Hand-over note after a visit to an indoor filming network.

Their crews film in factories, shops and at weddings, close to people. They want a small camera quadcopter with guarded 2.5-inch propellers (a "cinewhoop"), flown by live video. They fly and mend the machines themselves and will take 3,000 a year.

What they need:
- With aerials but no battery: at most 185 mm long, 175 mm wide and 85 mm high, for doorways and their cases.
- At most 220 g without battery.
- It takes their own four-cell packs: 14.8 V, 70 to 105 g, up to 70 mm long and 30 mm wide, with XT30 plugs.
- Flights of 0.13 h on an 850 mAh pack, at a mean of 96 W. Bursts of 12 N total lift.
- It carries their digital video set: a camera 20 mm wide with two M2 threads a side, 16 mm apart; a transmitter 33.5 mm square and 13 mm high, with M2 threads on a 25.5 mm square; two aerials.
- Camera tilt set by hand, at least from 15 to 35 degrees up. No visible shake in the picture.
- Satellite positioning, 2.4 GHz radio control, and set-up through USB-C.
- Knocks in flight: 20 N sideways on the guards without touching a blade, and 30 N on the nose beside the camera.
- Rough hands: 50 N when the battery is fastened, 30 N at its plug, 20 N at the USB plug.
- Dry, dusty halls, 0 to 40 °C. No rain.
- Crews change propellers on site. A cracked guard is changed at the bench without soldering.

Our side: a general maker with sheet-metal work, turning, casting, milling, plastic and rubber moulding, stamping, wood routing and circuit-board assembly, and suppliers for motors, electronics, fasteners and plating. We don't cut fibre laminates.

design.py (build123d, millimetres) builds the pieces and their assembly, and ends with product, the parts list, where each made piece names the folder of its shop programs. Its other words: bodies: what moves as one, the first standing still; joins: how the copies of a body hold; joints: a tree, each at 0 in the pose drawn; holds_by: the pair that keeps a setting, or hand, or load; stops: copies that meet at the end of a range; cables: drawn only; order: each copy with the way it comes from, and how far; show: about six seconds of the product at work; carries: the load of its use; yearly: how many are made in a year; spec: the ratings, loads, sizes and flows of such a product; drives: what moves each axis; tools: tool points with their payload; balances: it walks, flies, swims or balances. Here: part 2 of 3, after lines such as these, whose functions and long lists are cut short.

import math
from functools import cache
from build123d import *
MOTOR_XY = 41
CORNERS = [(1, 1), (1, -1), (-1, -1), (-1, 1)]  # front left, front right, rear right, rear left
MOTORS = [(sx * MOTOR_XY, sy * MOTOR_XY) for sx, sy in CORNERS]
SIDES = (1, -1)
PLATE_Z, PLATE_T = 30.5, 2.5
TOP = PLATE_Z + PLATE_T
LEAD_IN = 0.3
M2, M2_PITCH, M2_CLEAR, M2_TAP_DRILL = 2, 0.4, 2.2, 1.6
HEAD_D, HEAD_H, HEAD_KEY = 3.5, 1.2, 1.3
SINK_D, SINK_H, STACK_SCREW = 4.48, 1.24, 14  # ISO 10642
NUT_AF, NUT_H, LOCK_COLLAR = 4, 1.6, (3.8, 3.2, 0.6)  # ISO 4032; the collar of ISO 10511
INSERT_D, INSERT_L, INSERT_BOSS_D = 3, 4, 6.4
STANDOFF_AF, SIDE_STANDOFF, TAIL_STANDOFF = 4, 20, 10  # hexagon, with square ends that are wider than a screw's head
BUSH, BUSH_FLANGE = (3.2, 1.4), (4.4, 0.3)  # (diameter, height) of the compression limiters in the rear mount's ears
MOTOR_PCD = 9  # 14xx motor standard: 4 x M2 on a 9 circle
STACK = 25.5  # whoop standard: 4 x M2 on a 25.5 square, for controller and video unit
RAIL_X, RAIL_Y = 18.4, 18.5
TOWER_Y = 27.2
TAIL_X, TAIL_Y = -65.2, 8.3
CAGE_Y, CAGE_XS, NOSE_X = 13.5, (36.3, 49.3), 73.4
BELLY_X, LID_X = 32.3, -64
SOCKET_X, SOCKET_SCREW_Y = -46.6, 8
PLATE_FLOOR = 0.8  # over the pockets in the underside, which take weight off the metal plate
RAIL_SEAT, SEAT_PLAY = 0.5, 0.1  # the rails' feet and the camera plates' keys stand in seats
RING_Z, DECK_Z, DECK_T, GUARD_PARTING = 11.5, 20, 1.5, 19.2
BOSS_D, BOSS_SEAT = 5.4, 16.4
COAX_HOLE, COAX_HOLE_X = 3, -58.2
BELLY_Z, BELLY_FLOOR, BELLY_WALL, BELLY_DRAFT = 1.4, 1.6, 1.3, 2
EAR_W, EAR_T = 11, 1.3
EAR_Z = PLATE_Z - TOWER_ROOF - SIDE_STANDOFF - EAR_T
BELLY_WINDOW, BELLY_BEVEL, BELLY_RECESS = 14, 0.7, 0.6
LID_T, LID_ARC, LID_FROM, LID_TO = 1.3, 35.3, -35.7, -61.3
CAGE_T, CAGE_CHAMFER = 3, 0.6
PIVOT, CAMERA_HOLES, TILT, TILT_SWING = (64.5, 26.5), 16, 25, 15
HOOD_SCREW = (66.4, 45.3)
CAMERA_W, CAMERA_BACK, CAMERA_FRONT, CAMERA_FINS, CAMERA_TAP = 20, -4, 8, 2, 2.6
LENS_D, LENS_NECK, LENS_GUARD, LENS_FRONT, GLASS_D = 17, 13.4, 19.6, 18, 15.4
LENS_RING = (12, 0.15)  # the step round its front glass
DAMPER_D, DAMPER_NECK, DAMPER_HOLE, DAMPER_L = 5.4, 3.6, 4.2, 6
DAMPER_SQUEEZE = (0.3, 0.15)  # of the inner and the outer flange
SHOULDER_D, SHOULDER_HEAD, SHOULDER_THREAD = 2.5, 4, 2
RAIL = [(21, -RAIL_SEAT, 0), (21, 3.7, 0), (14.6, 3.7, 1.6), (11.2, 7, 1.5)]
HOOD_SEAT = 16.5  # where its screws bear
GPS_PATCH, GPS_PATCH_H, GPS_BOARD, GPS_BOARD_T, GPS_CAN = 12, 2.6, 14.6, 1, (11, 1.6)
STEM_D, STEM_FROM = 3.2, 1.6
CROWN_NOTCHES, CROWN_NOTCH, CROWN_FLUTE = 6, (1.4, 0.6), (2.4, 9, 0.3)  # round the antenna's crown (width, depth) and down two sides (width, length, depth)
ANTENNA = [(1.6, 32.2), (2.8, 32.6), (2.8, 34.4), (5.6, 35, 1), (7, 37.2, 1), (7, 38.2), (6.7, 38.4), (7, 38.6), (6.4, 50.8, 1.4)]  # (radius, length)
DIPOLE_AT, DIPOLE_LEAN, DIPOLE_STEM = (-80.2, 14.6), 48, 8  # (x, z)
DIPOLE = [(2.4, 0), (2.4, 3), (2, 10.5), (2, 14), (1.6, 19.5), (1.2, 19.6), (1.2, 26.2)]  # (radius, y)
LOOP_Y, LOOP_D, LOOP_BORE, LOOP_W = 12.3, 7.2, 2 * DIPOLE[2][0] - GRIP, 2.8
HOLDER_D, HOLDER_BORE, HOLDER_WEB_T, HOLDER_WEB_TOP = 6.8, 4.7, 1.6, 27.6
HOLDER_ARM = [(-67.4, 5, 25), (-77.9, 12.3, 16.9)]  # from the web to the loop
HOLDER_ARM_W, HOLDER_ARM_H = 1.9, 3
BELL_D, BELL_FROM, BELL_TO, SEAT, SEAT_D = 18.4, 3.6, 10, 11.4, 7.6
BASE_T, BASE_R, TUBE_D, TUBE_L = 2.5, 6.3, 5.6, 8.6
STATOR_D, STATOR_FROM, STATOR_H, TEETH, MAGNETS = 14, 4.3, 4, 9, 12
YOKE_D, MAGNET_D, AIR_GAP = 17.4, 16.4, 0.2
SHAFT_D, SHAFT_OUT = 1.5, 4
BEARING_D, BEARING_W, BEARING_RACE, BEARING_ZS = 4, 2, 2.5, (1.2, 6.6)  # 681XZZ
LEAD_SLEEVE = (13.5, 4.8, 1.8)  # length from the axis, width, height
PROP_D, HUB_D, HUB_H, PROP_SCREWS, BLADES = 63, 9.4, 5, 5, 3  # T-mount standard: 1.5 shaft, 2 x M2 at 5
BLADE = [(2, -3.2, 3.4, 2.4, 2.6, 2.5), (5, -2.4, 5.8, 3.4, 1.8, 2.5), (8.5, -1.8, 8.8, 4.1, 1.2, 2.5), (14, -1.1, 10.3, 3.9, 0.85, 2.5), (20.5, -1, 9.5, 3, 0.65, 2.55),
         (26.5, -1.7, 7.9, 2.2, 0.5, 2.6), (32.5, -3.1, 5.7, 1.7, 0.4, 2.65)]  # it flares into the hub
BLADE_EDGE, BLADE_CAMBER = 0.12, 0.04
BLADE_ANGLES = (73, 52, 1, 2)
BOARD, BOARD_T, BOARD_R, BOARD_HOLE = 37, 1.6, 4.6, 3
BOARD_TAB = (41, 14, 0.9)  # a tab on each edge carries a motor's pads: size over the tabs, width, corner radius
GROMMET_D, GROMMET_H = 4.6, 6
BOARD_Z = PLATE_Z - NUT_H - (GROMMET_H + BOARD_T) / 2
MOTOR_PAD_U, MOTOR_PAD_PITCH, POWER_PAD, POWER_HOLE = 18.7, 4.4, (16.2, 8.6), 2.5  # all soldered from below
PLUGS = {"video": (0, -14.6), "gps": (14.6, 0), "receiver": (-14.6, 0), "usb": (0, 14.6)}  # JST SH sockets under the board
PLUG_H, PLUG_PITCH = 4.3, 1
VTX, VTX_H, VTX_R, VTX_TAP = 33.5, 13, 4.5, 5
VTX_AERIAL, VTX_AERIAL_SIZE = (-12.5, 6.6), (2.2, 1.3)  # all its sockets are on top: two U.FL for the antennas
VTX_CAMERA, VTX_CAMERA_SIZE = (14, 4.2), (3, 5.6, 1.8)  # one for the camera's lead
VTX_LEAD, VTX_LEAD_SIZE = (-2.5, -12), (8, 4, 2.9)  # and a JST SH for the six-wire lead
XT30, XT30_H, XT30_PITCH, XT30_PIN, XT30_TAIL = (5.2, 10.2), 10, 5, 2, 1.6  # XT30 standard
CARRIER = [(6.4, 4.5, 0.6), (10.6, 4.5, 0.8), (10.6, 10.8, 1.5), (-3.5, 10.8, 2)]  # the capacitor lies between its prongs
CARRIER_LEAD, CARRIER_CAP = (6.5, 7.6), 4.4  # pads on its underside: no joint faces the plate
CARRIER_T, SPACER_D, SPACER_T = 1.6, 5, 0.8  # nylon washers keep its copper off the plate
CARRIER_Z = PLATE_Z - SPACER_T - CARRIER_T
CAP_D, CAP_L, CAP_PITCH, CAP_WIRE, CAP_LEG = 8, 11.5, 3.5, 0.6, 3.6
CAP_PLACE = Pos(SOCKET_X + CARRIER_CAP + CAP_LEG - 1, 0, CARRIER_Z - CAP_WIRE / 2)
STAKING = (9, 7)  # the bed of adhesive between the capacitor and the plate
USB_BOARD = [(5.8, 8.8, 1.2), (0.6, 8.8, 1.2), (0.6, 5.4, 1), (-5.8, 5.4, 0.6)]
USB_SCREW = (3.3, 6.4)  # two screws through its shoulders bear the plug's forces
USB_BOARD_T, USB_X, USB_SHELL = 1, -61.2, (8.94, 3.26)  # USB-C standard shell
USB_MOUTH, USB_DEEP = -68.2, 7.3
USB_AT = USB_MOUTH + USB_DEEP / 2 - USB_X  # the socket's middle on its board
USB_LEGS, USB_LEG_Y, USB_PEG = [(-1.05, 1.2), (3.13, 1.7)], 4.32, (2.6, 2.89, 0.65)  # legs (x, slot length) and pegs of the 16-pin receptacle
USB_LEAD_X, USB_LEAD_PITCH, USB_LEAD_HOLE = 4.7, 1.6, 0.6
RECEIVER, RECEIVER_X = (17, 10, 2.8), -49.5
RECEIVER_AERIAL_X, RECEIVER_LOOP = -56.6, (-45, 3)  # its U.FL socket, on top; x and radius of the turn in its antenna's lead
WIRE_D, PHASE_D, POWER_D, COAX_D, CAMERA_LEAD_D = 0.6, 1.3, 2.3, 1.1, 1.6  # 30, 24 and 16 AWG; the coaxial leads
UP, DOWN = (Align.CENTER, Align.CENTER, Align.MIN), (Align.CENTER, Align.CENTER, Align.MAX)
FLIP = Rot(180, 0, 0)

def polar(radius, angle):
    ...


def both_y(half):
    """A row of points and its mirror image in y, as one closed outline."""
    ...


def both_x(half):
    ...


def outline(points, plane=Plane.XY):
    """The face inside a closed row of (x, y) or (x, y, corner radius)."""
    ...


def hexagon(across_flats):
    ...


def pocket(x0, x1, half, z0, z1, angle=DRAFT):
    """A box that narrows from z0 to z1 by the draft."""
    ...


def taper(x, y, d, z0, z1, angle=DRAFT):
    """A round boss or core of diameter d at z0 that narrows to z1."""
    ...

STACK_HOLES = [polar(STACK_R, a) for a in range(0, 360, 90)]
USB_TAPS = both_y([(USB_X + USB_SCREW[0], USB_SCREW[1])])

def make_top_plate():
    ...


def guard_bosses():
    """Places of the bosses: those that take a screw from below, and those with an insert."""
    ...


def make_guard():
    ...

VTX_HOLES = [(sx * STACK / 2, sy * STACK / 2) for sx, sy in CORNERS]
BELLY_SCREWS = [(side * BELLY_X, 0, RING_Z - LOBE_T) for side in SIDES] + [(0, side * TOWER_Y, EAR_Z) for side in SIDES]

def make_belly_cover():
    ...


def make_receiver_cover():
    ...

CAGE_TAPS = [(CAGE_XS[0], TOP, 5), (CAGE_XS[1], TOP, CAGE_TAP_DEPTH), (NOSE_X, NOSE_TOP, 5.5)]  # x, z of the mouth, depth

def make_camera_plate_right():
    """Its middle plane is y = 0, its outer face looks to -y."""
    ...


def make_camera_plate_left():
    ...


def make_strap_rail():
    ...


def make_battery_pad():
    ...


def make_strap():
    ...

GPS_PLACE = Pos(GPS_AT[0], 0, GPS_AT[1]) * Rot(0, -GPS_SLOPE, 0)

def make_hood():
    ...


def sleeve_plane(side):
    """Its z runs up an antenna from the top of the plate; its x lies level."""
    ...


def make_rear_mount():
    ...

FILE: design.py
def make_antenna_holder():
    low, high = PLATE_Z - TAIL_STANDOFF, PLATE_Z
    (x0, y0, z0), (x1, y1, z1) = HOLDER_ARM
    with BuildPart() as holder:
        for side in SIDES:
            add(taper(TAIL_X, side * TAIL_Y, HOLDER_D, low, high))
            ends = [outline([(side * y + a * HOLDER_ARM_W / 2, z + b * HOLDER_ARM_H / 2) for a, b in CORNERS], Plane.YZ.offset(x)) for x, y, z in HOLDER_ARM]
            loft(ends)
            with Locations(Pos(DIPOLE_AT[0], side * LOOP_Y, DIPOLE_AT[1]) * Rot(90, 0, 0)):
                Cylinder(LOOP_D / 2, LOOP_W)
                Cylinder(LOOP_BORE / 2, LOOP_W, mode=Mode.SUBTRACT)
        add(pocket(x0 - HOLDER_WEB_T / 2, x0 + HOLDER_WEB_T / 2, TAIL_Y - 1, low, HOLDER_WEB_TOP))
        for side in SIDES:
            add(taper(TAIL_X, side * TAIL_Y, HOLDER_BORE, low, high, 0.6), mode=Mode.SUBTRACT)
    return holder.part


def make_camera_damper():
    """A grommet, from the camera's side at z = 0 to the screw's head. Its neck is free in the plate, so the camera floats on the flanges."""
    inner, outer = CAGE_Y - CAGE_T / 2 - CAMERA_W / 2 + DAMPER_SQUEEZE[0], CAGE_Y + CAGE_T / 2 - CAMERA_W / 2 - DAMPER_SQUEEZE[1]
    r, neck, bore = DAMPER_D / 2, DAMPER_NECK / 2, SHOULDER_D / 2
    with BuildPart() as damper:
        with BuildSketch(Plane.XZ):
            add(outline([(bore, 0), (r, 0, 0.4), (r, inner), (neck, inner), (neck, outer), (r, outer), (r, DAMPER_L, 0.6), (bore, DAMPER_L)]))
        revolve(axis=Axis.Z)
    return damper.part


# ---------------------------------------------------------------- rotors

def blade_line(row, share):
    """A point (y, z) of a section's mean line; share runs from the trailing to the leading edge."""
    _, y0, y1, rise, _, z = row
    return y0 + (y1 - y0) * share, z + rise * (share - 0.5) + BLADE_CAMBER * (y1 - y0) * (4 * share * (1 - share) - 0.5)


def blade_section(row):
    shares, fullness = (0, 0.15, 0.4, 0.68, 0.88, 0.97, 1), (0, 0.35, 0.8, 1, 0.82, 0.42, 0)
    skins = [[Vector(row[0], y, z + way * (BLADE_EDGE + (row[4] - BLADE_EDGE) * f) / 2) for (y, z), f in zip((blade_line(row, s) for s in shares), fullness)] for way in SIDES]
    upper, lower = skins
    return Wire([Edge.make_spline(upper, parameters=list(shares)), Edge.make_line(upper[-1], lower[-1]),
                 Edge.make_spline(lower[::-1], parameters=[1 - s for s in shares[::-1]]), Edge.make_line(lower[0], upper[0])])


@cache
def make_propeller_ccw():
    """Its underside is z = 0; it lifts when it turns anticlockwise seen from above."""
    with BuildPart() as blade:
        add(Solid.make_loft([blade_section(row) for row in BLADE]))
        Cylinder(PROP_D / 2, 3 * HUB_H, mode=Mode.INTERSECT)
    with BuildPart() as prop:
        add(taper(0, 0, HUB_D, 0, HUB_H, 0.6))
        with PolarLocations(0, BLADES):
            add(blade.part)
        with Locations((0, 0, HUB_H)):
            CounterSinkHole(SHAFT_D / 2 + 0.02, SHAFT_D / 2 + LEAD_IN, counter_sink_angle=90)
        with GridLocations(0, PROP_SCREWS, 1, 2):
            Cylinder(M2 / 2 + 0.05, HUB_H, align=UP, mode=Mode.SUBTRACT)
    return prop.part


def make_propeller_cw():
    with BuildPart() as prop:
        add(make_propeller_ccw())
        mirror(about=Plane.XZ, mode=Mode.REPLACE)
    return prop.part


MOTOR_HOLES = [polar(MOTOR_PCD / 2, a) for a in range(45, 360, 90)]


def make_motor_base():
    reach, wide, high = LEAD_SLEEVE
    with BuildPart() as base:
        with BuildSketch():
            Circle(4.2)
            for turn in (45, 135):
                SlotOverall(2 * BASE_R, 3.6, rotation=turn)
        extrude(amount=BASE_T)
        Cylinder(TUBE_D / 2, TUBE_L, align=UP)
        with BuildSketch(Plane.YZ.offset(3)):  # sleeve over the three leads
            with Locations((0, high / 2)):
                SlotOverall(wide, high)
        extrude(amount=reach - 3)
        with Locations(*MOTOR_HOLES):
            Cylinder(M2 / 2, BASE_T, align=UP, mode=Mode.SUBTRACT)
        Cylinder(BEARING_D / 2 - 0.4, TUBE_L, align=UP, mode=Mode.SUBTRACT)
        with Locations((0, 0, BEARING_ZS[0] + BEARING_W)):
            Cylinder(BEARING_D / 2, TUBE_L, align=DOWN, mode=Mode.SUBTRACT)
        with Locations((0, 0, BEARING_ZS[1])):
            Cylinder(BEARING_D / 2, TUBE_L, align=UP, mode=Mode.SUBTRACT)
    return base.part


@cache
def make_motor_stator():
    with BuildPart() as stator:
        with BuildSketch(Plane.XY.offset(STATOR_FROM)):
            Circle(STATOR_D / 2)
            Circle(STATOR_D / 2 - 0.6, mode=Mode.SUBTRACT)
            with PolarLocations(STATOR_D / 2, TEETH, 180 / TEETH):
                Rectangle(3, 1, mode=Mode.SUBTRACT)
            with PolarLocations(5, TEETH):
                Rectangle(3.4, 1.2)
            Circle(3.7)
            Circle(TUBE_D / 2, mode=Mode.SUBTRACT)
        extrude(amount=STATOR_H)
    return stator.part


def make_motor_windings():
    middle = STATOR_FROM + STATOR_H / 2
    with BuildPart() as coil:
        with BuildSketch(Plane.YZ.offset(4)):
            with Locations((0, middle)):
                RectangleRounded(2.7, STATOR_H + 2.2, 1.2)
        extrude(amount=2.2)
        fillet(coil.faces().sort_by(Axis.X)[-1].edges(), 0.5)
        with Locations((5, 0, middle)):
            Box(4, 1.2, STATOR_H, mode=Mode.SUBTRACT)
    with BuildPart() as windings:
        with PolarLocations(0, TEETH):
            add(coil.part)
        with BuildSketch(Plane.XY.offset(STATOR_FROM - 0.6)):  # the wires from coil to coil
            Circle(4.4)
            Circle(3.6, mode=Mode.SUBTRACT)
        extrude(amount=0.5)
    return windings.part


def ring_part(outside, inside, high):
    with BuildPart() as ring:
        Cylinder(outside / 2, high, align=UP)
        Hole(inside / 2)
    return ring.part


def make_bearing_outer():
    return ring_part(BEARING_D, BEARING_RACE + 0.06, BEARING_W)


def make_bearing_inner():
    return ring_part(BEARING_RACE, SHAFT_D, BEARING_W)


def make_motor_shaft():
    with BuildPart() as shaft:
        with Locations((0, 0, 0.2)):
            Cylinder(SHAFT_D / 2, SEAT + SHAFT_OUT - 0.2, align=UP)
        chamfer(shaft.edges().group_by(Axis.Z)[-1], 0.3)
        with Locations((0, 0, BEARING_ZS[0])):  # its clip
            Cylinder(BEARING_RACE / 2, 0.5, align=DOWN)
    return shaft.part


def make_motor_magnets():
    with BuildPart() as ring:
        with BuildSketch(Plane.XY.offset(BELL_FROM + 0.3)):
            Circle(MAGNET_D / 2)
            Circle(STATOR_D / 2 + AIR_GAP, mode=Mode.SUBTRACT)
            with PolarLocations(STATOR_D / 2, MAGNETS):
                Rectangle(4, 0.7, mode=Mode.SUBTRACT)
        extrude(amount=STATOR_H + 0.7)
        with BuildSketch(Plane.XY.offset(BELL_FROM)):  # the steel yoke
            Circle(YOKE_D / 2)
            Circle(MAGNET_D / 2 - 0.05, mode=Mode.SUBTRACT)
        extrude(amount=STATOR_H + 1.4)
    return ring.part


def make_motor_bell():
    hub, r = BEARING_ZS[1] + BEARING_W, BELL_D / 2
    with BuildPart() as bell:
        with BuildSketch(Plane.XZ):
            add(outline([(SHAFT_D / 2, hub), (BEARING_RACE / 2, hub), (BEARING_RACE / 2, hub + 0.3), (SEAT_D / 2, hub + 0.3), (SEAT_D / 2, BELL_TO - 0.2), (YOKE_D / 2 - 0.6, BELL_TO - 0.4),
                         (YOKE_D / 2, BELL_TO - 1), (YOKE_D / 2, BELL_FROM), (r - 0.2, BELL_FROM), (r, BELL_FROM + 0.2), (r, BELL_TO - 0.2), (r - 1, BELL_TO + 0.6), (SEAT_D / 2 + 0.6, SEAT - 0.4), (SEAT_D / 2, SEAT), (SHAFT_D / 2, SEAT)]))
        revolve(axis=Axis.Z)
        with BuildSketch(Plane.XY.offset(BELL_TO - 0.9)):  # five pairs of cooling slits
            with PolarLocations(6.4, 5, 18), GridLocations(0, 2.8, 1, 2):
                SlotOverall(3.4, 1.1)
        extrude(amount=3, mode=Mode.SUBTRACT)
        with Locations((0, 0, SEAT)), GridLocations(0, PROP_SCREWS, 1, 2):
            Cylinder(M2 / 2, 3, align=DOWN, mode=Mode.SUBTRACT)
    return bell.part


# ---------------------------------------------------------------- boards and bought electronics

def make_controller_board():
    edge, tip, half, r = BOARD / 2, BOARD_TAB[0] / 2, BOARD_TAB[1] / 2, BOARD_TAB[2]
    with BuildPart() as board:
        with BuildSketch():
            add(outline(both_y(both_x([(tip, half, r), (edge, half, r), (edge, edge, BOARD_R), (half, edge, r), (half, tip, r)]))))
            with GridLocations(STACK, STACK, 2, 2):
                Circle(BOARD_HOLE / 2, mode=Mode.SUBTRACT)
            with Locations((-POWER_PAD[0], POWER_PAD[1]), (-POWER_PAD[1], POWER_PAD[0])):
                Circle(POWER_HOLE / 2, mode=Mode.SUBTRACT)
        extrude(amount=BOARD_T)
    return board.part


def make_socket_board():
    with BuildPart() as board:
        with BuildSketch():
            add(outline(both_y(CARRIER)))
            for x, y, d in ((0, SOCKET_SCREW_Y, M2_CLEAR), (0, XT30_PITCH / 2, XT30_TAIL + 0.2)):
                with Locations((x, y), (x, -y)):
                    Circle(d / 2, mode=Mode.SUBTRACT)
        extrude(amount=CARRIER_T)
    return board.part


def make_usb_board():
    with BuildPart() as board:
        with BuildSketch():
            add(outline(both_y(USB_BOARD)))
            for x, length in USB_LEGS:
                with Locations(*both_y([(USB_AT + x, USB_LEG_Y)])):
                    SlotOverall(length, 0.6, mode=Mode.SUBTRACT)
            with Locations(*both_y([(USB_AT + USB_PEG[0], USB_PEG[1])])):
                Circle(USB_PEG[2] / 2, mode=Mode.SUBTRACT)
            with Locations(*both_y([USB_SCREW])):
                Circle(M2_CLEAR / 2, mode=Mode.SUBTRACT)
            with Locations((USB_LEAD_X, 0)), GridLocations(0, USB_LEAD_PITCH, 1, 4):
                Circle(USB_LEAD_HOLE / 2, mode=Mode.SUBTRACT)
        extrude(amount=USB_BOARD_T)
    return board.part


def make_usb_socket():
    """Its mouth is at x = 0 and looks to -x."""
    wide, high = USB_SHELL
    with BuildPart() as socket:
        with BuildSketch(Plane.YZ), Locations((0, high / 2)):
            RectangleRounded(wide, high, 1.3)
        extrude(amount=USB_DEEP)
        with BuildSketch(Plane.YZ), Locations((0, high / 2)):
            RectangleRounded(wide - 0.6, high - 0.7, 1)
        extrude(amount=USB_DEEP - 1.1, mode=Mode.SUBTRACT)
        with Locations((USB_DEEP / 2 + 0.6, 0, high / 2)):
            Box(USB_DEEP - 2, 6.7, 0.7)
    return socket.part


def make_battery_socket():
    with BuildPart() as body:
        with BuildSketch():
            RectangleRounded(*XT30, 1.1)
        extrude(amount=XT30_H)
        with BuildSketch(Plane.XY.offset(XT30_H)):  # keyed by its two cut corners
            add(outline(both_x([(2, 4.5), (2, -3.3), (0.9, -4.5)])))
        extrude(amount=-6, mode=Mode.SUBTRACT)
        with GridLocations(0, XT30_PITCH, 1, 2):
            Hole(XT30_PIN / 2)
    return body.part


def make_socket_pin():
    with BuildPart() as pin:
        Cylinder(XT30_PIN / 2, XT30_H - 1, align=UP)
        Cylinder(XT30_TAIL / 2, CARRIER_T + 0.8, align=DOWN)
        fillet(pin.edges().group_by(Axis.Z)[-1], 0.7)
    return pin.part


def make_capacitor():
    """Its can runs along +x from 0, its straight legs the other way."""
    with BuildPart() as cap:
        with BuildSketch(Plane.YZ):
            Circle(CAP_D / 2)
        extrude(amount=CAP_L)
        fillet(cap.edges().filter_by(GeomType.CIRCLE), 0.5)
        with BuildSketch(Plane.YZ), GridLocations(CAP_PITCH, 0, 2, 1):
            Circle(CAP_WIRE / 2)
        extrude(amount=-CAP_LEG)
    return cap.part


def make_capacitor_staking():
    with BuildPart() as bed:
        with Locations((CAP_L / 2, 0, TOP - PLATE_FLOOR - CAP_PLACE.position.Z)):
            Box(*STAKING, CAP_D * 0.3, align=DOWN)
        with BuildSketch(Plane.YZ):
            Circle(CAP_D / 2)
        extrude(amount=CAP_L, mode=Mode.SUBTRACT)
    return bed.part


def make_video_unit():
    with BuildPart() as unit:
        with BuildSketch():
            RectangleRounded(VTX, VTX, VTX_R)
        extrude(amount=VTX_H)
        chamfer(unit.edges().filter_by(Plane.XY), 0.6)
        with BuildSketch(Plane.XY.offset(VTX_H)):  # cooling grooves
            with GridLocations(2.4, 0, 8, 1):
                Rectangle(1.2, 18)
        extrude(amount=-0.8, mode=Mode.SUBTRACT)
        with Locations(Plane.XY.offset(VTX_H)):
            with Locations(*both_y([VTX_AERIAL])):
                Cylinder(VTX_AERIAL_SIZE[0] / 2, VTX_AERIAL_SIZE[1], align=UP)
            for place, size in ((VTX_CAMERA, VTX_CAMERA_SIZE), (VTX_LEAD, VTX_LEAD_SIZE)):
                with Locations(place):
                    Box(*size, align=UP)
        with Locations(*VTX_HOLES):
            Cylinder(M2 / 2, VTX_TAP, align=UP, mode=Mode.SUBTRACT)
    return unit.part


def make_camera():
    mid, w = CAMERA_HOLES / 2, CAMERA_W / 2
    face = lambda x: Plane((x, 0, mid), x_dir=(0, 1, 0), z_dir=(1, 0, 0))
    with BuildPart() as camera:
        with BuildSketch(face(CAMERA_BACK)):
            RectangleRounded(CAMERA_W, CAMERA_W + 0.6, 1)
        extrude(amount=CAMERA_FRONT - CAMERA_BACK)
        chamfer(camera.edges().filter_by(Plane.YZ), 0.8)
        with BuildSketch(face(CAMERA_BACK)):
            with GridLocations(2.2, 0, 7, 1):
                Rectangle(1.1, 14)
        extrude(amount=-CAMERA_FINS)
        with BuildSketch(face(CAMERA_FRONT)):
            Circle(LENS_D / 2)
        extrude(amount=LENS_NECK - CAMERA_FRONT)
        with BuildSketch(face(LENS_NECK)):
            g = LENS_GUARD / 2
            add(outline(both_y(both_x([(g, 4.4, 3), (5, g - 0.6, 3)]))))
        extrude(amount=LENS_FRONT - LENS_NECK)
        chamfer(camera.faces().sort_by(Axis.X)[-1].edges(), 0.6)
        with BuildSketch(face(LENS_FRONT)):
            Circle(GLASS_D / 2)
        extrude(amount=-1.6, mode=Mode.SUBTRACT)
        with Locations(*((5, 0, mid + side * (w + 0.3)) for side in SIDES)):
            Cylinder(1.4, 0.8, mode=Mode.SUBTRACT)
        with Locations(*(Pos(0, side * w, z) * Rot(side * 90, 0, 0) for side in SIDES for z in (0, CAMERA_HOLES))):
            Cylinder(M2 / 2, CAMERA_TAP, align=UP, mode=Mode.SUBTRACT)
    return camera.part


def make_lens():
    with BuildPart() as lens:
        with BuildSketch(Plane.XZ):
            with BuildLine():
                Polyline((0, 1.8), (0, 0), (GLASS_D / 2, 0), (GLASS_D / 2, 0.6))
                Polyline((GLASS_D / 2, 0.6), (LENS_RING[0] / 2, 1), (LENS_RING[0] / 2, 1 + LENS_RING[1]))
                RadiusArc((LENS_RING[0] / 2, 1 + LENS_RING[1]), (0, 1.8), -28)
            make_face()
        revolve(axis=Axis.Z)
    return lens.part


def make_gps():
    with BuildPart() as gps:
        with BuildSketch():
            RectangleRounded(GPS_PATCH, GPS_PATCH, 1)
        extrude(amount=-GPS_PATCH_H)
        with Locations((0, 0, -GPS_PATCH_H)):
            Box(GPS_BOARD, GPS_BOARD, GPS_BOARD_T, align=DOWN)
            Box(GPS_CAN[0], GPS_CAN[0], GPS_BOARD_T + GPS_CAN[1], align=DOWN)
    return gps.part


def make_receiver():
    with BuildPart() as receiver:
        Box(*RECEIVER, align=UP)
        fillet(receiver.edges().filter_by(Axis.X), 0.8)
    return receiver.part


def make_video_antenna():
    with BuildPart() as antenna:
        with BuildSketch(Plane.XZ):
            add(outline([(0, STEM_FROM), (STEM_D / 2, STEM_FROM), *ANTENNA, (0, ANTENNA[-1][1])]))
        revolve(axis=Axis.Z)
        (r0, z0), (r1, z1, _) = ANTENNA[-2:]
        with BuildSketch(Plane.XY.offset(z1)), PolarLocations(r1, CROWN_NOTCHES):
            Rectangle(2 * ANTENNA[-1][2] + 1, CROWN_NOTCH[0])
        extrude(amount=-CROWN_NOTCH[1], mode=Mode.SUBTRACT)
        wide, long, deep = CROWN_FLUTE
        flank = Plane(((r0 + r1) / 2 - deep, 0, (z0 + z1) / 2), x_dir=(r1 - r0, 0, z1 - z0), z_dir=(z1 - z0, 0, r0 - r1))
        with BuildSketch(*(Plane(Rot(0, 0, turn) * flank.location) for turn in (90, 270))):
            SlotOverall(long, wide)
        extrude(amount=1, mode=Mode.SUBTRACT)
    return antenna.part


def make_t_antenna():
    tip = DIPOLE[-1]
    with BuildPart() as antenna:
        with BuildSketch():
            add(outline(both_y([(0, tip[1] + tip[0]), (tip[0], tip[1] + tip[0], tip[0] - 0.1), *DIPOLE[-2:0:-1]])))
        revolve(axis=Axis.Y)
        Box(5, 5.6, 5)
        with BuildSketch():  # gusset and stem toward its lead
            add(outline(both_y([(DIPOLE_STEM - 1, 1.3), (3.6, 2.6, 4), (1, 9)])))
        extrude(amount=1.3, both=True)
        with BuildSketch(Plane.YZ):
            Circle(1.1)
        extrude(amount=DIPOLE_STEM)
    return antenna.part


# ---------------------------------------------------------------- standard parts

def hex_socket(z, key):
    with BuildPart() as socket:
        with BuildSketch(Plane.XY.offset(z)):
            RegularPolygon(key / 2, 6, major_radius=False)
        extrude(amount=-0.9)
    return socket.part

@cache
def make_screw(length):
    with BuildPart() as screw:
        with BuildSketch(Plane.XZ):
            with BuildLine():
                Polyline((0.9, HEAD_H), (0, HEAD_H), (0, -length), (M2 / 2 - 0.2, -length), (M2 / 2, 0.2 - length), (M2 / 2, 0), (HEAD_D / 2, 0), (HEAD_D / 2, 0.25))
                RadiusArc((HEAD_D / 2, 0.25), (0.9, HEAD_H), -1.6)
            make_face()
        revolve(axis=Axis.Z)
        add(hex_socket(HEAD_H, HEAD_KEY), mode=Mode.SUBTRACT)
    return screw.part


def make_camera_screw():
    r, end = SHOULDER_HEAD / 2, DAMPER_L + SHOULDER_THREAD
    with BuildPart() as screw:
        with BuildSketch(Plane.XZ):
            with BuildLine():
                Polyline((0.9, HEAD_H), (0, HEAD_H), (0, -end), (M2 / 2 - 0.2, -end), (M2 / 2, 0.2 - end), (M2 / 2, -DAMPER_L), (SHOULDER_D / 2, -DAMPER_L), (SHOULDER_D / 2, 0), (r, 0), (r, 0.25))
                RadiusArc((r, 0.25), (0.9, HEAD_H), -1.9)
            make_face()
        revolve(axis=Axis.Z)
        add(hex_socket(HEAD_H, HEAD_KEY), mode=Mode.SUBTRACT)
    return screw.part


def make_stack_screw():
    with BuildPart() as screw:
        Cylinder(M2 / 2, STACK_SCREW, align=DOWN)
        Cone(M2 / 2, SINK_D / 2, SINK_H, align=DOWN)
        add(hex_socket(0, HEAD_KEY), mode=Mode.SUBTRACT)
    return screw.part


def make_nut():
    with BuildPart() as nut:
        with BuildSketch():
            RegularPolygon(NUT_AF / 2, 6, major_radius=False)
            Circle(M2 / 2, mode=Mode.SUBTRACT)
        extrude(amount=NUT_H)
    return nut.part


def make_lock_nut():
    root, top, high = LOCK_COLLAR
    with BuildPart() as nut:
        add(make_nut())
        with Locations((0, 0, NUT_H)):
            Cone(root / 2, top / 2, high, align=UP)
        Hole(M2 / 2)
    return nut.part


def make_insert():
    with BuildPart() as insert:
        Cylinder(INSERT_D / 2, INSERT_L, align=DOWN)
        Hole(M2 / 2)
    return insert.part


def make_standoff(length):
    with BuildPart() as standoff:
        with BuildSketch():
            add(outline(hexagon(STANDOFF_AF)))
            Circle(M2 / 2, mode=Mode.SUBTRACT)
        extrude(amount=length)
    return standoff.part


def make_mount_bush():
    with BuildPart() as bush:
        Cylinder(BUSH[0] / 2, BUSH[1], align=UP)
        with Locations((0, 0, BUSH[1])):
            Cylinder(BUSH_FLANGE[0] / 2, BUSH_FLANGE[1], align=DOWN)
        Hole(M2_CLEAR / 2)
    return bush.part


def make_socket_washer():
    return ring_part(SPACER_D, M2_CLEAR, SPACER_T)


def make_grommet():
    with BuildPart() as grommet:
        Cylinder(GROMMET_D / 2, GROMMET_H)
        chamfer(grommet.edges().filter_by(GeomType.CIRCLE), 0.5)
        Cylinder(GROMMET_D, BOARD_T, mode=Mode.SUBTRACT)
        Cylinder(BOARD_HOLE / 2, BOARD_T)
        Hole(M2 / 2)
    return grommet.part


# ---------------------------------------------------------------- places

HANDS = (-1, 1, -1, 1)  # +1: anticlockwise from above
MOTOR_PLACES = [Pos(x, y, PLATE_Z) * Rot(0, 0, math.degrees(math.atan2(-y, -x))) * FLIP for x, y in MOTORS]
ROTOR_PLACES = [Pos(x, y, PLATE_Z) * Rot(0, 0, a) * FLIP for (x, y), a in zip(MOTORS, BLADE_ANGLES)]
PROP_PLACES = [Pos(x, y, PLATE_Z - SEAT - HUB_H) * Rot(0, 0, a) for (x, y), a in zip(MOTORS, BLADE_ANGLES)]
CAMERA_PLACE = Pos(PIVOT[0], 0, PIVOT[1]) * Rot(0, -TILT, 0)
BOARD_PLACE = Pos(0, 0, BOARD_Z) * Rot(0, 0, 45)
CARRIER_PLACE = Pos(SOCKET_X, 0, CARRIER_Z)
DIPOLE_PLACE = Pos(DIPOLE_AT[0], 0, DIPOLE_AT[1]) * Rot(0, -DIPOLE_LEAN, 0)
VTX_Z = BELLY_Z + BELLY_FLOOR
VTX_TOP = VTX_Z + VTX_H


def sideways(x, y, z):
    """A screw whose head bears at y and points to the middle plane."""
    return Pos(x, y, z) * Rot(-math.copysign(90, y), 0, 0)


def from_below(x, y, z):
    return Pos(x, y, z) * FLIP


if __name__ == "__main__":
    base, stator, windings, outer, inner = make_motor_base(), make_motor_stator(), make_motor_windings(), make_bearing_outer(), make_bearing_inner()
    shaft, magnets, bell, cw, ccw = make_motor_shaft(), make_motor_magnets(), make_motor_bell(), make_propeller_cw(), make_propeller_ccw()
    rail, damper, antenna, pin = make_strap_rail(), make_camera_damper(), make_video_antenna(), make_socket_pin()
    stack_screw, nut, lock_nut = make_stack_screw(), make_nut(), make_lock_nut()
    insert, grommet, spacer, bush, camera_screw = make_insert(), make_grommet(), make_socket_washer(), make_mount_bush(), make_camera_screw()
    side_standoff, tail_standoff = make_standoff(SIDE_STANDOFF), make_standoff(TAIL_STANDOFF)
    m2x4, m2x5, m2x6, m2x7, m2x8 = (make_screw(length) for length in (4, 5, 6, 7, 8))
    assembly = Compound(children=[
        Pos(0, 0, PLATE_Z) * make_top_plate(),  # Top plate-1
        Location() * make_guard(),  # Guard-1
        Location() * make_belly_cover(),  # Belly cover-1
        Pos(0, 0, RING_Z) * make_receiver_cover(),  # Receiver cover-1
        Pos(0, CAGE_Y, 0) * make_camera_plate_left(),  # Camera plate left-1
        Pos(0, -CAGE_Y, 0) * make_camera_plate_right(),  # Camera plate right-1
        *[Pos(0, side * RAIL_Y, TOP) * rail for side in SIDES],  # Strap rail
        Pos(0, 0, TOP) * make_battery_pad(),  # Battery pad-1
        Location() * make_strap(),  # Battery strap-1
        Location() * make_hood(),  # Hood-1
        Location() * make_rear_mount(),  # Rear mount-1
        Location() * make_antenna_holder(),  # Antenna holder-1
        *[place * base for place in MOTOR_PLACES],  # Motor base
        *[place * stator for place in MOTOR_PLACES],  # Motor stator
        *[place * windings for place in MOTOR_PLACES],  # Motor windings
        *[place * Pos(0, 0, z) * outer for place in MOTOR_PLACES for z in BEARING_ZS],  # Bearing outer ring
        *[place * Pos(0, 0, z) * inner for place in ROTOR_PLACES for z in BEARING_ZS],  # Bearing inner ring
        *[place * shaft for place in ROTOR_PLACES],  # Motor shaft
        *[place * magnets for place in ROTOR_PLACES],  # Motor magnet ring
        *[place * bell for place in ROTOR_PLACES],  # Motor bell
        *[place * cw for place, hand in zip(PROP_PLACES, HANDS) if hand < 0],  # Propeller CW
        *[place * ccw for place, hand in zip(PROP_PLACES, HANDS) if hand > 0],  # Propeller CCW
        CAMERA_PLACE * make_camera(),  # Camera-1
        CAMERA_PLACE * Pos(LENS_FRONT - 1.6, 0, CAMERA_HOLES / 2) * Rot(0, 90, 0) * make_lens(),  # Camera lens-1
        *[CAMERA_PLACE * sideways(0, side * CAMERA_W / 2, z) * damper for side in SIDES for z in (0, CAMERA_HOLES)],  # Camera damper
        BOARD_PLACE * make_controller_board(),  # Controller board-1
        CARRIER_PLACE * make_socket_board(),  # Socket board-1
        Pos(USB_X, 0, TOP) * make_usb_board(),  # USB board-1
        Pos(USB_MOUTH, 0, TOP + USB_BOARD_T) * make_usb_socket(),  # USB socket-1
        CARRIER_PLACE * Pos(0, 0, CARRIER_T) * make_battery_socket(),  # Battery socket-1
        *[CARRIER_PLACE * Pos(0, side * XT30_PITCH / 2, CARRIER_T) * pin for side in SIDES],  # Socket pin
        CAP_PLACE * make_capacitor(),  # Capacitor-1
        CAP_PLACE * make_capacitor_staking(),  # Capacitor staking-1
        Pos(0, 0, VTX_Z) * make_video_unit(),  # Video unit-1
        *[sleeve_plane(side).location * antenna for side in SIDES],  # Video antenna
        GPS_PLACE * make_gps(),  # GPS module-1
        Pos(RECEIVER_X, 0, RING_Z + LID_T) * make_receiver(),  # Receiver-1
        DIPOLE_PLACE * make_t_antenna(),  # T antenna-1
        *[Pos(0, side * TOWER_Y, EAR_Z + EAR_T) * side_standoff for side in SIDES],  # Side standoff
        *[Pos(TAIL_X, side * TAIL_Y, PLATE_Z - TAIL_STANDOFF) * tail_standoff for side in SIDES],  # Tail standoff
        *[from_below(*p) * insert for p in [*((x, 0, z) for x, z in guard_bosses()[1]), *both_y([(SOCKET_X, SOCKET_SCREW_Y, TOP)])]],  # Insert
        *[Pos(x, y, TOP) * stack_screw for x, y in STACK_HOLES],  # Stack screw
        *[Pos(x, y, PLATE_Z - NUT_H) * nut for x, y in STACK_HOLES],  # Stack nut
        *[from_below(x, y, PLATE_Z - NUT_H - GROMMET_H) * lock_nut for x, y in STACK_HOLES],  # Stack lock nut
        *[Pos(x, y, BOARD_Z + BOARD_T / 2) * grommet for x, y in STACK_HOLES],  # Grommet
        *[place * Pos(x, y, -PLATE_T) * FLIP * m2x5 for place in MOTOR_PLACES for x, y in MOTOR_HOLES],  # Motor screw
        *[place * from_below(0, side * PROP_SCREWS / 2, 0) * m2x7 for place in PROP_PLACES for side in SIDES],  # Propeller screw
        *[from_below(sx * RAIL_X, sy * RAIL_Y, PLATE_Z) * m2x6 for sx, sy in CORNERS],  # Rail screw
        *[from_below(x, side * CAGE_Y, PLATE_Z) * m2x6 for side in SIDES for x in CAGE_XS],  # Cage screw
        *[CAMERA_PLACE * sideways(0, side * (CAMERA_W / 2 + DAMPER_L), z) * camera_screw for side in SIDES for z in (0, CAMERA_HOLES)],  # Camera screw
        *[sideways(HOOD_SCREW[0], side * HOOD_SEAT, HOOD_SCREW[1]) * m2x4 for side in SIDES],  # Hood screw
        *[Pos(0, side * TOWER_Y, TOP) * m2x8 for side in SIDES],  # Tower screw
        *[Pos(TAIL_X, side * TAIL_Y, TOP) * bush for side in SIDES],  # Mount bush
        *[Pos(TAIL_X, side * TAIL_Y, TOP + BUSH[1]) * m2x8 for side in SIDES],  # Mount screw
        *[Pos(x, y, TOP + USB_BOARD_T) * m2x4 for x, y in USB_TAPS],  # USB screw
        *[from_below(x, y, BOSS_SEAT) * m2x8 for x, y, _ in guard_bosses()[0]],  # Guard screw
        *[from_below(*p) * m2x5 for p in [*BELLY_SCREWS, (LID_X, 0, RING_Z)]],  # Cover screw
        *[from_below(x, y, BELLY_Z + BELLY_RECESS) * m2x5 for x, y in VTX_HOLES],  # Video screw
        *[from_below(SOCKET_X, side * SOCKET_SCREW_Y, CARRIER_Z) * m2x8 for side in SIDES],  # Socket screw
        *[CARRIER_PLACE * Pos(0, side * SOCKET_SCREW_Y, CARRIER_T) * spacer for side in SIDES],  # Socket washer
    ])


# ---------------------------------------------------------------- product

def thread(start, end, male=False):
    return {"male": male, "d": M2, "pitch": M2_PITCH, "from": list(start), "to": list(end)}


def made(folder, material, finish, **more):
    return {"folder": folder, "material": material, "finish": finish, **more}


def bought(name, material, finish, grams, **more):
    return {"bought": name, "material": material, "finish": finish, "grams": grams, **more}


def button(length):
    """The patch holds it, not its preload: on polycarbonate it is only seated, at 0.03 N m."""
    return {"bought": f"button head socket screw M2x{length}, with a nylon locking patch", "material": "stainless steel 304", "finish": "stainless steel", "threads": [thread((0, 0, 0), (0, 0, -length), True)]}


def standoff(length):
    return {"bought": f"hexagon standoff M2 x {length}, {STANDOFF_AF} across flats", "material": "aluminium 6061-T6", "finish": "black anodised", "threads": [thread((0, 0, 0), (0, 0, length))]}


MOTOR = "brushless outrunner motor 1404, 4600 KV, 17.4 V 12 A, shaft 1.5"
CAMERA = "digital FPV camera 20 mm, 155 degrees, with its coaxial lead"
SOCKET = "XT30UPB-M battery connector, 15 A, 30 A peak"
SMOKE, SOFT_BLACK = "#5e5447 clear plastic", "#1d1e20 plastic"
CAGE_THREADS = [thread((x, 0, z), (x, 0, z + depth)) for x, z, depth in CAGE_TAPS] + [thread((HOOD_SCREW[0], -CAGE_T / 2, HOOD_SCREW[1]), (HOOD_SCREW[0], CAGE_T / 2, HOOD_SCREW[1]))]

PIECES = {
    "Top plate": made("top_plate", "aluminium 7075-T6", "black anodised", threads=[thread((x, y, PLATE_T), (x, y, 0)) for x, y in USB_TAPS]),
    "Guard": made("guard", "PC", SMOKE),
    "Belly cover": made("belly_cover", "PC", SMOKE),
    "Receiver cover": made("receiver_cover", "PC", SMOKE),
    "Camera plate left": made("camera_plate_left", "aluminium 7075-T6", "black anodised", threads=CAGE_THREADS),
    "Camera plate right": made("camera_plate_right", "aluminium 7075-T6", "black anodised", threads=CAGE_THREADS),
    "Strap rail": made("strap_rail", "aluminium 7075-T6", "black anodised", threads=[thread((s * RAIL_X, 0, -RAIL_SEAT), (s * RAIL_X, 0, RAIL[1][1])) for s in SIDES]),
    "Battery pad": made("battery_pad", "rubber", "#c3d6e6 rubber"),
    "Hood": made("hood", "TPU", SOFT_BLACK),
    "Rear mount": made("rear_mount", "TPU", SOFT_BLACK),
    "Antenna holder": made("antenna_holder", "TPU", SOFT_BLACK),
    "Controller board": made("controller_board", "FR4", "black plastic"),
    "Socket board": made("socket_board", "FR4", "black plastic"),
    "USB board": made("usb_board", "FR4", "black plastic"),
    **{f"Propeller {hand}": {"bought": f"three-blade propeller {PROP_D} mm, T-mount, {hand}, balanced", "material": "PC", "finish": "#9b9fa2 clear plastic"} for hand in ("CW", "CCW")},
    "Motor base": bought(MOTOR, "aluminium 7075", "black anodised", 0.9, threads=[thread((x, y, 0), (x, y, BASE_T)) for x, y in MOTOR_HOLES]),
    "Motor stator": bought(MOTOR, "silicon steel", "#4d5226 paint", 2.1),
    "Motor windings": bought(MOTOR, "copper", "copper", 1.6),
    "Bearing outer ring": bought(MOTOR, "bearing steel", "steel", 0.1),
    "Bearing inner ring": bought(MOTOR, "bearing steel", "steel", 0.04),
    "Motor shaft": bought(MOTOR, "stainless steel", "stainless steel", 0.2),
    "Motor magnet ring": bought(MOTOR, "steel and neodymium magnets", "steel", 2.7),
    "Motor bell": bought(MOTOR, "aluminium 7075", "#3a3f42 paint", 1.3, threads=[thread((0, s * PROP_SCREWS / 2, SEAT), (0, s * PROP_SCREWS / 2, SEAT - 2.5)) for s in SIDES]),
    "Camera": bought(CAMERA, "aluminium", "#202224 paint", 15.4, threads=[thread((0, s * CAMERA_W / 2, z), (0, s * (CAMERA_W / 2 - CAMERA_TAP), z)) for s in SIDES for z in (0, CAMERA_HOLES)]),
    "Camera lens": bought(CAMERA, "glass", "#17161c plastic", 1),
    "Video unit": bought("digital video transmitter 5.8 GHz, 7.4 to 26.4 V 8 W", "aluminium", "#26282a paint", 15.6, threads=[thread((x, y, 0), (x, y, VTX_TAP)) for x, y in VTX_HOLES]),
    "Video antenna": bought("5.8 GHz video antenna with coaxial lead", "ABS", "#222427 plastic", 2.1),
    "GPS module": bought("M10 GPS module with patch antenna, 5 V 30 mA", "ceramic", "#1b1b1b plastic", 3.4),
    "Receiver": bought("2.4 GHz radio receiver in its sleeve, 5 V 100 mA", "FR4", "#55595e plastic", 0.8),
    "T antenna": bought("2.4 GHz T antenna, overmoulded, with coaxial lead", "TPE", "black rubber", 1.4),
    "Battery socket": bought(SOCKET, "PA6", "black plastic", 0.4),
    "Socket pin": bought(SOCKET, "brass", "gold", 0.3),
    "USB socket": bought("USB-C receptacle, 16 pins", "stainless steel", "stainless steel", 0.7),
    "Capacitor": bought("low-ESR electrolytic capacitor 220 uF 35 V, 8 x 11.5", "aluminium", "black plastic", 1),
    "Battery strap": bought("hook-and-loop battery strap 13 x 180", "fabric", "#17181a fabric", 2.6),
    "Capacitor staking": {"bought": "neutral-cure silicone adhesive", "material": "silicone", "finish": "black rubber"},
    "Side standoff": standoff(SIDE_STANDOFF),
    "Tail standoff": standoff(TAIL_STANDOFF),
    "Mount bush": {"bought": f"flanged compression limiter M2, {BUSH[0]} x {BUSH[1]}", "material": "stainless steel 304", "finish": "stainless steel"},
    "Camera damper": {"bought": f"damping grommet for a {DAMPER_HOLE} hole in a {CAGE_T} mm plate, 40 Shore A", "material": "silicone", "finish": "black rubber"},
    "Camera screw": {**button(SHOULDER_THREAD), "bought": f"shoulder screw {SHOULDER_D} x {DAMPER_L}, M2, with a nylon locking patch", "threads": [thread((0, 0, -DAMPER_L), (0, 0, -DAMPER_L - SHOULDER_THREAD), True)]},
    "Grommet": bought("M2 damping grommet for a 3 mm hole", "silicone", "red rubber", 0.08),
    "Socket washer": bought(f"nylon washer M2, {SPACER_D} x {SPACER_T}", "PA6", "black plastic", 0.02),
    "Insert": {"bought": "INSERT M2x4"},
    "Stack screw": {"bought": f"ISO10642 M2x{STACK_SCREW}", "finish": "blackened steel"},
    "Stack nut": {"bought": "ISO4032 M2"},
    "Stack lock nut": {"bought": "ISO10511 M2"},
    **{name + " screw": button(4) for name in ("Hood", "USB")},
    **{name + " screw": button(5) for name in ("Motor", "Cover", "Video")},
    **{name + " screw": button(6) for name in ("Rail", "Cage")},
    "Propeller screw": button(7),
    **{name + " screw": button(8) for name in ("Tower", "Mount", "Guard", "Socket")},
}

ROTORS = ["front left rotor", "front right rotor", "rear right rotor", "rear left rotor"]
PROPELLERS = ["Propeller CW-1", "Propeller CCW-1", "Propeller CW-2", "Propeller CCW-2"]


def copies(name, last, first=1):
    return [f"{name}-{k}" for k in range(first, last + 1)]


def motor_fixed(k):
    return [f"Motor base-{k}", f"Motor stator-{k}", f"Motor windings-{k}", *copies("Bearing outer ring", 2 * k, 2 * k - 1)]


def motor_turning(k):
    return [f"Motor bell-{k}", f"Motor magnet ring-{k}", f"Motor shaft-{k}", *copies("Bearing inner ring", 2 * k, 2 * k - 1)]


def put(names, way=None, travel=30, **more):
    return {"put": names if isinstance(names, list) else [names], **({"from": list(way), "travel": travel} if way else {}), **more}


ABOVE, BELOW, LEFT, RIGHT, BACKWARD = (0, 0, 1), (0, 0, -1), (0, 1, 0), (0, -1, 0), (-1, 0, 0)
ORDER = [
    put("Top plate-1"),
    put(copies("Stack screw", 4), ABOVE), put(copies("Stack nut", 4), BELOW),
    put(copies("Strap rail", 2), ABOVE), put(copies("Rail screw", 4), BELOW),
    *[step for k in range(1, 5) for step in (put(motor_fixed(k) + motor_turning(k), BELOW), put(copies("Motor screw", 4 * k, 4 * k - 3), ABOVE))],
    {"group": "controller", "steps": [put("Controller board-1"), put(copies("Grommet", 4), ABOVE)]},  # squeezed through their holes
    put("@controller", BELOW), put(copies("Stack lock nut", 4), BELOW),  # the motors' wires are now soldered to its open underside
    {"group": "usb", "steps": [put("USB board-1"), put("USB socket-1", ABOVE)]},
    put("@usb", ABOVE), put(copies("USB screw", 2), ABOVE),
    {"group": "rear mount", "steps": [put("Rear mount-1"), put(copies("Insert", 5, 4), BELOW), put(copies("Mount bush", 2), ABOVE)]},
    put("@rear mount", ABOVE), put(copies("Mount screw", 2), ABOVE), put(copies("Tail standoff", 2), BELOW),
    {"group": "power inlet", "steps": [put("Socket board-1"), put(["Battery socket-1", *copies("Socket pin", 2)], ABOVE), put("Capacitor-1", BELOW),
                                       put(copies("Socket screw", 2), BELOW), put(copies("Socket washer", 2), ABOVE)]},
    put("@power inlet", BELOW), put("Capacitor staking-1", in_place="poured"),  # then both ends of the battery leads are soldered, from below
    {"group": "left cheek", "steps": [put("Camera plate left-1"), put(copies("Camera damper", 2), LEFT, 12)]},  # buttoned into hole and slot
    {"group": "right cheek", "steps": [put("Camera plate right-1"), put(copies("Camera damper", 4, 3), RIGHT, 12)]},
    {"group": "cage", "steps": [put(["Camera-1", "Camera lens-1"]), put("@left cheek", LEFT), put(copies("Camera screw", 2), LEFT, 12), put("@right cheek", RIGHT), put(copies("Camera screw", 4, 3), RIGHT, 12)]},
    put("@cage", ABOVE, 40), put(copies("Cage screw", 4), BELOW),
    {"group": "hood", "steps": [put("Hood-1"), put("GPS module-1", -Plane(GPS_PLACE).z_dir)]},
    put("@hood", ABOVE), put("Hood screw-1", LEFT), put("Hood screw-2", RIGHT),
    *[put(f"Video antenna-{k}", sleeve_plane(side).z_dir) for k, side in enumerate(SIDES, 1)],  # their leads are laid while the underside is open
    {"group": "aerial", "steps": [put("Antenna holder-1"), put("T antenna-1", (-1, 0, 0))]},  # each soft loop is stretched over one of its tips
    put("@aerial", BELOW),
    {"group": "guard", "steps": [put("Guard-1"), put(copies("Insert", 3), BELOW)]},
    put("@guard", BELOW, 50), put(copies("Guard screw", 4), BELOW), put(copies("Side standoff", 2), BELOW), put(copies("Tower screw", 2), ABOVE),
    {"group": "receiver", "steps": [put("Receiver cover-1"), put("Receiver-1", ABOVE)]},
    put("@receiver", BELOW), put("Cover screw-5", BELOW),  # the T antenna's lead is plugged in first: its loop lets the cover hang 30 below its seat
    {"group": "belly", "steps": [put("Belly cover-1"), put("Video unit-1", ABOVE), put(copies("Video screw", 4), BELOW)]},
    put("@belly", BELOW), put(copies("Cover screw", 4), BELOW),  # its four leads are plugged in first: their loops let it hang 30 below its seat
    put(PROPELLERS, BELOW), put(copies("Propeller screw", 8), BELOW),
    put("Battery pad-1", ABOVE), put("Battery strap-1", in_place="threaded"),
]


def cable(d, colour, *way):
    return {"d": d, "finish": colour + " rubber", "through": [[p[2] if len(p) > 2 else "frame", list(p[0]), list(p[1])] for p in way]}


def on_board(u, v, z):
    return (BOARD_PLACE * Pos(u, v, z)).position


def phase_wire(corner, k):
    """One of a motor's three wires: along its arm, under the rail screw, through the notch in the bay's wall to its pad under the controller."""
    out, across = Vector(*corner).normalized(), Vector(corner[0], -corner[1]).normalized()
    at = lambda u, v, z: out * u + across * v + Vector(0, 0, z)
    start, z, pad = MOTOR_XY * math.sqrt(2) - LEAD_SLEEVE[0], PLATE_Z - LEAD_SLEEVE[2] / 2, BOARD_Z - PHASE_D / 2
    return cable(PHASE_D, "black", (at(start, 1.4 * k, z), -out), (at(38, 1.4 * k, z), -out), (at(29, 2.2 * k, 26.9), at(-1, 0.22 * k, -0.52)),
                 (at(21.4, 4.2 * k, pad), at(-1, 0.14 * k, 0)), (at(MOTOR_PAD_U, MOTOR_PAD_PITCH * k, pad), -out))


def battery_lead(side):
    """It sags between the two boards, so that the controller floats on its grommets."""
    pad = on_board(-POWER_PAD[0], POWER_PAD[1], -POWER_D / 2)
    return cable(POWER_D, "red" if side > 0 else "black", ((SOCKET_X + CARRIER_LEAD[0], side * CARRIER_LEAD[1], CARRIER_Z - POWER_D / 2), (1, 0, -0.1)),
                 ((-26.5, side * 6.2, 22.6), (1, side * -0.12, 0)), ((pad.X, side * abs(pad.Y), pad.Z), (1, 0, 0.1)))


def video_coax(side):
    """Down through the plate's notch, under the capacitor, and in a service loop over the video unit to its socket."""
    sleeve, (x, y), (d, high) = sleeve_plane(side), VTX_AERIAL, VTX_AERIAL_SIZE
    way = [((-45.6, 3.4, 21.8), (0.8, -0.5, -0.6)), ((-39, 1.8, 20.65), (1, 0, 0)), ((-28, 1.8, 20.65), (1, 0, 0)), ((-17, 2.4, 17.8), (1, 0, -0.15)), ((0, 1.2, 17.4), (1, 0, 0)), ((3.7, 4.9, 17), LEFT),
           ((0, 8.6, 16.7), (-1, 0, 0)), ((x + d / 2, y, VTX_TOP + high / 2), (-1, 0, 0))]
    return cable(COAX_D, "black", (sleeve.origin + sleeve.z_dir * STEM_FROM, -sleeve.z_dir), (sleeve.origin - sleeve.z_dir * 5, -sleeve.z_dir),
                 *(((p[0], side * p[1], p[2]), (h[0], side * h[1], h[2])) for p, h in way))


def receiver_coax():
    """In a service loop on the receiver, so that it can be plugged in outside its bay; then up through the deck, over the holder's web and down to the T antenna."""
    (x, r), top = RECEIVER_LOOP, RING_Z + LID_T + RECEIVER[2]
    z = top + 0.6
    return cable(0.8, "black", ((RECEIVER_AERIAL_X, -r, top), (1, 0, 0.3)), ((x, -r, z), (1, 0, 0)), ((x + r, 0, z), LEFT), ((x, r, z), BACKWARD), ((-54.6, 0.8, z), (-1, -0.3, 0)),
                 ((COAX_HOLE_X, 0, 19.3), (-0.25, 0, 1)), ((-60.2, 0, 25.6), (-0.4, 0, 1)), ((-66.5, 0, 29.2), BACKWARD), ((-71.6, 0, 25.6), (-0.5, 0, -0.85)),
                 ((DIPOLE_PLACE * Pos(DIPOLE_STEM, 0, 0)).position, (-math.cos(math.radians(DIPOLE_LEAN)), 0, -math.sin(math.radians(DIPOLE_LEAN)))))


def plug(name, empty_ways=0):
    x, y = PLUGS[name]
    step = (on_board(abs(y), abs(x), 0) - on_board(0, 0, 0)).normalized() * PLUG_PITCH
    return on_board(x, y, -PLUG_H) + step * empty_ways / 2, BELOW, step


def harness(*way, colours=("red", "black", "yellow", "white")):
    """The wires of one plug. Each place is (point, heading) where they lie level side by side, or (point, heading, step from wire to wire)."""
    rows = []
    for at, heading, *given in way:
        level = Vector(ABOVE).cross(Vector(heading))
        rows.append((Vector(at), heading, Vector(given[0]) if given else level.normalized() * math.copysign(WIRE_D, level.dot(rows[-1][2]))))
    return [cable(WIRE_D, colour, *((at + step * (k - (len(colours) - 1) / 2), heading) for at, heading, step in rows)) for k, colour in enumerate(colours)]
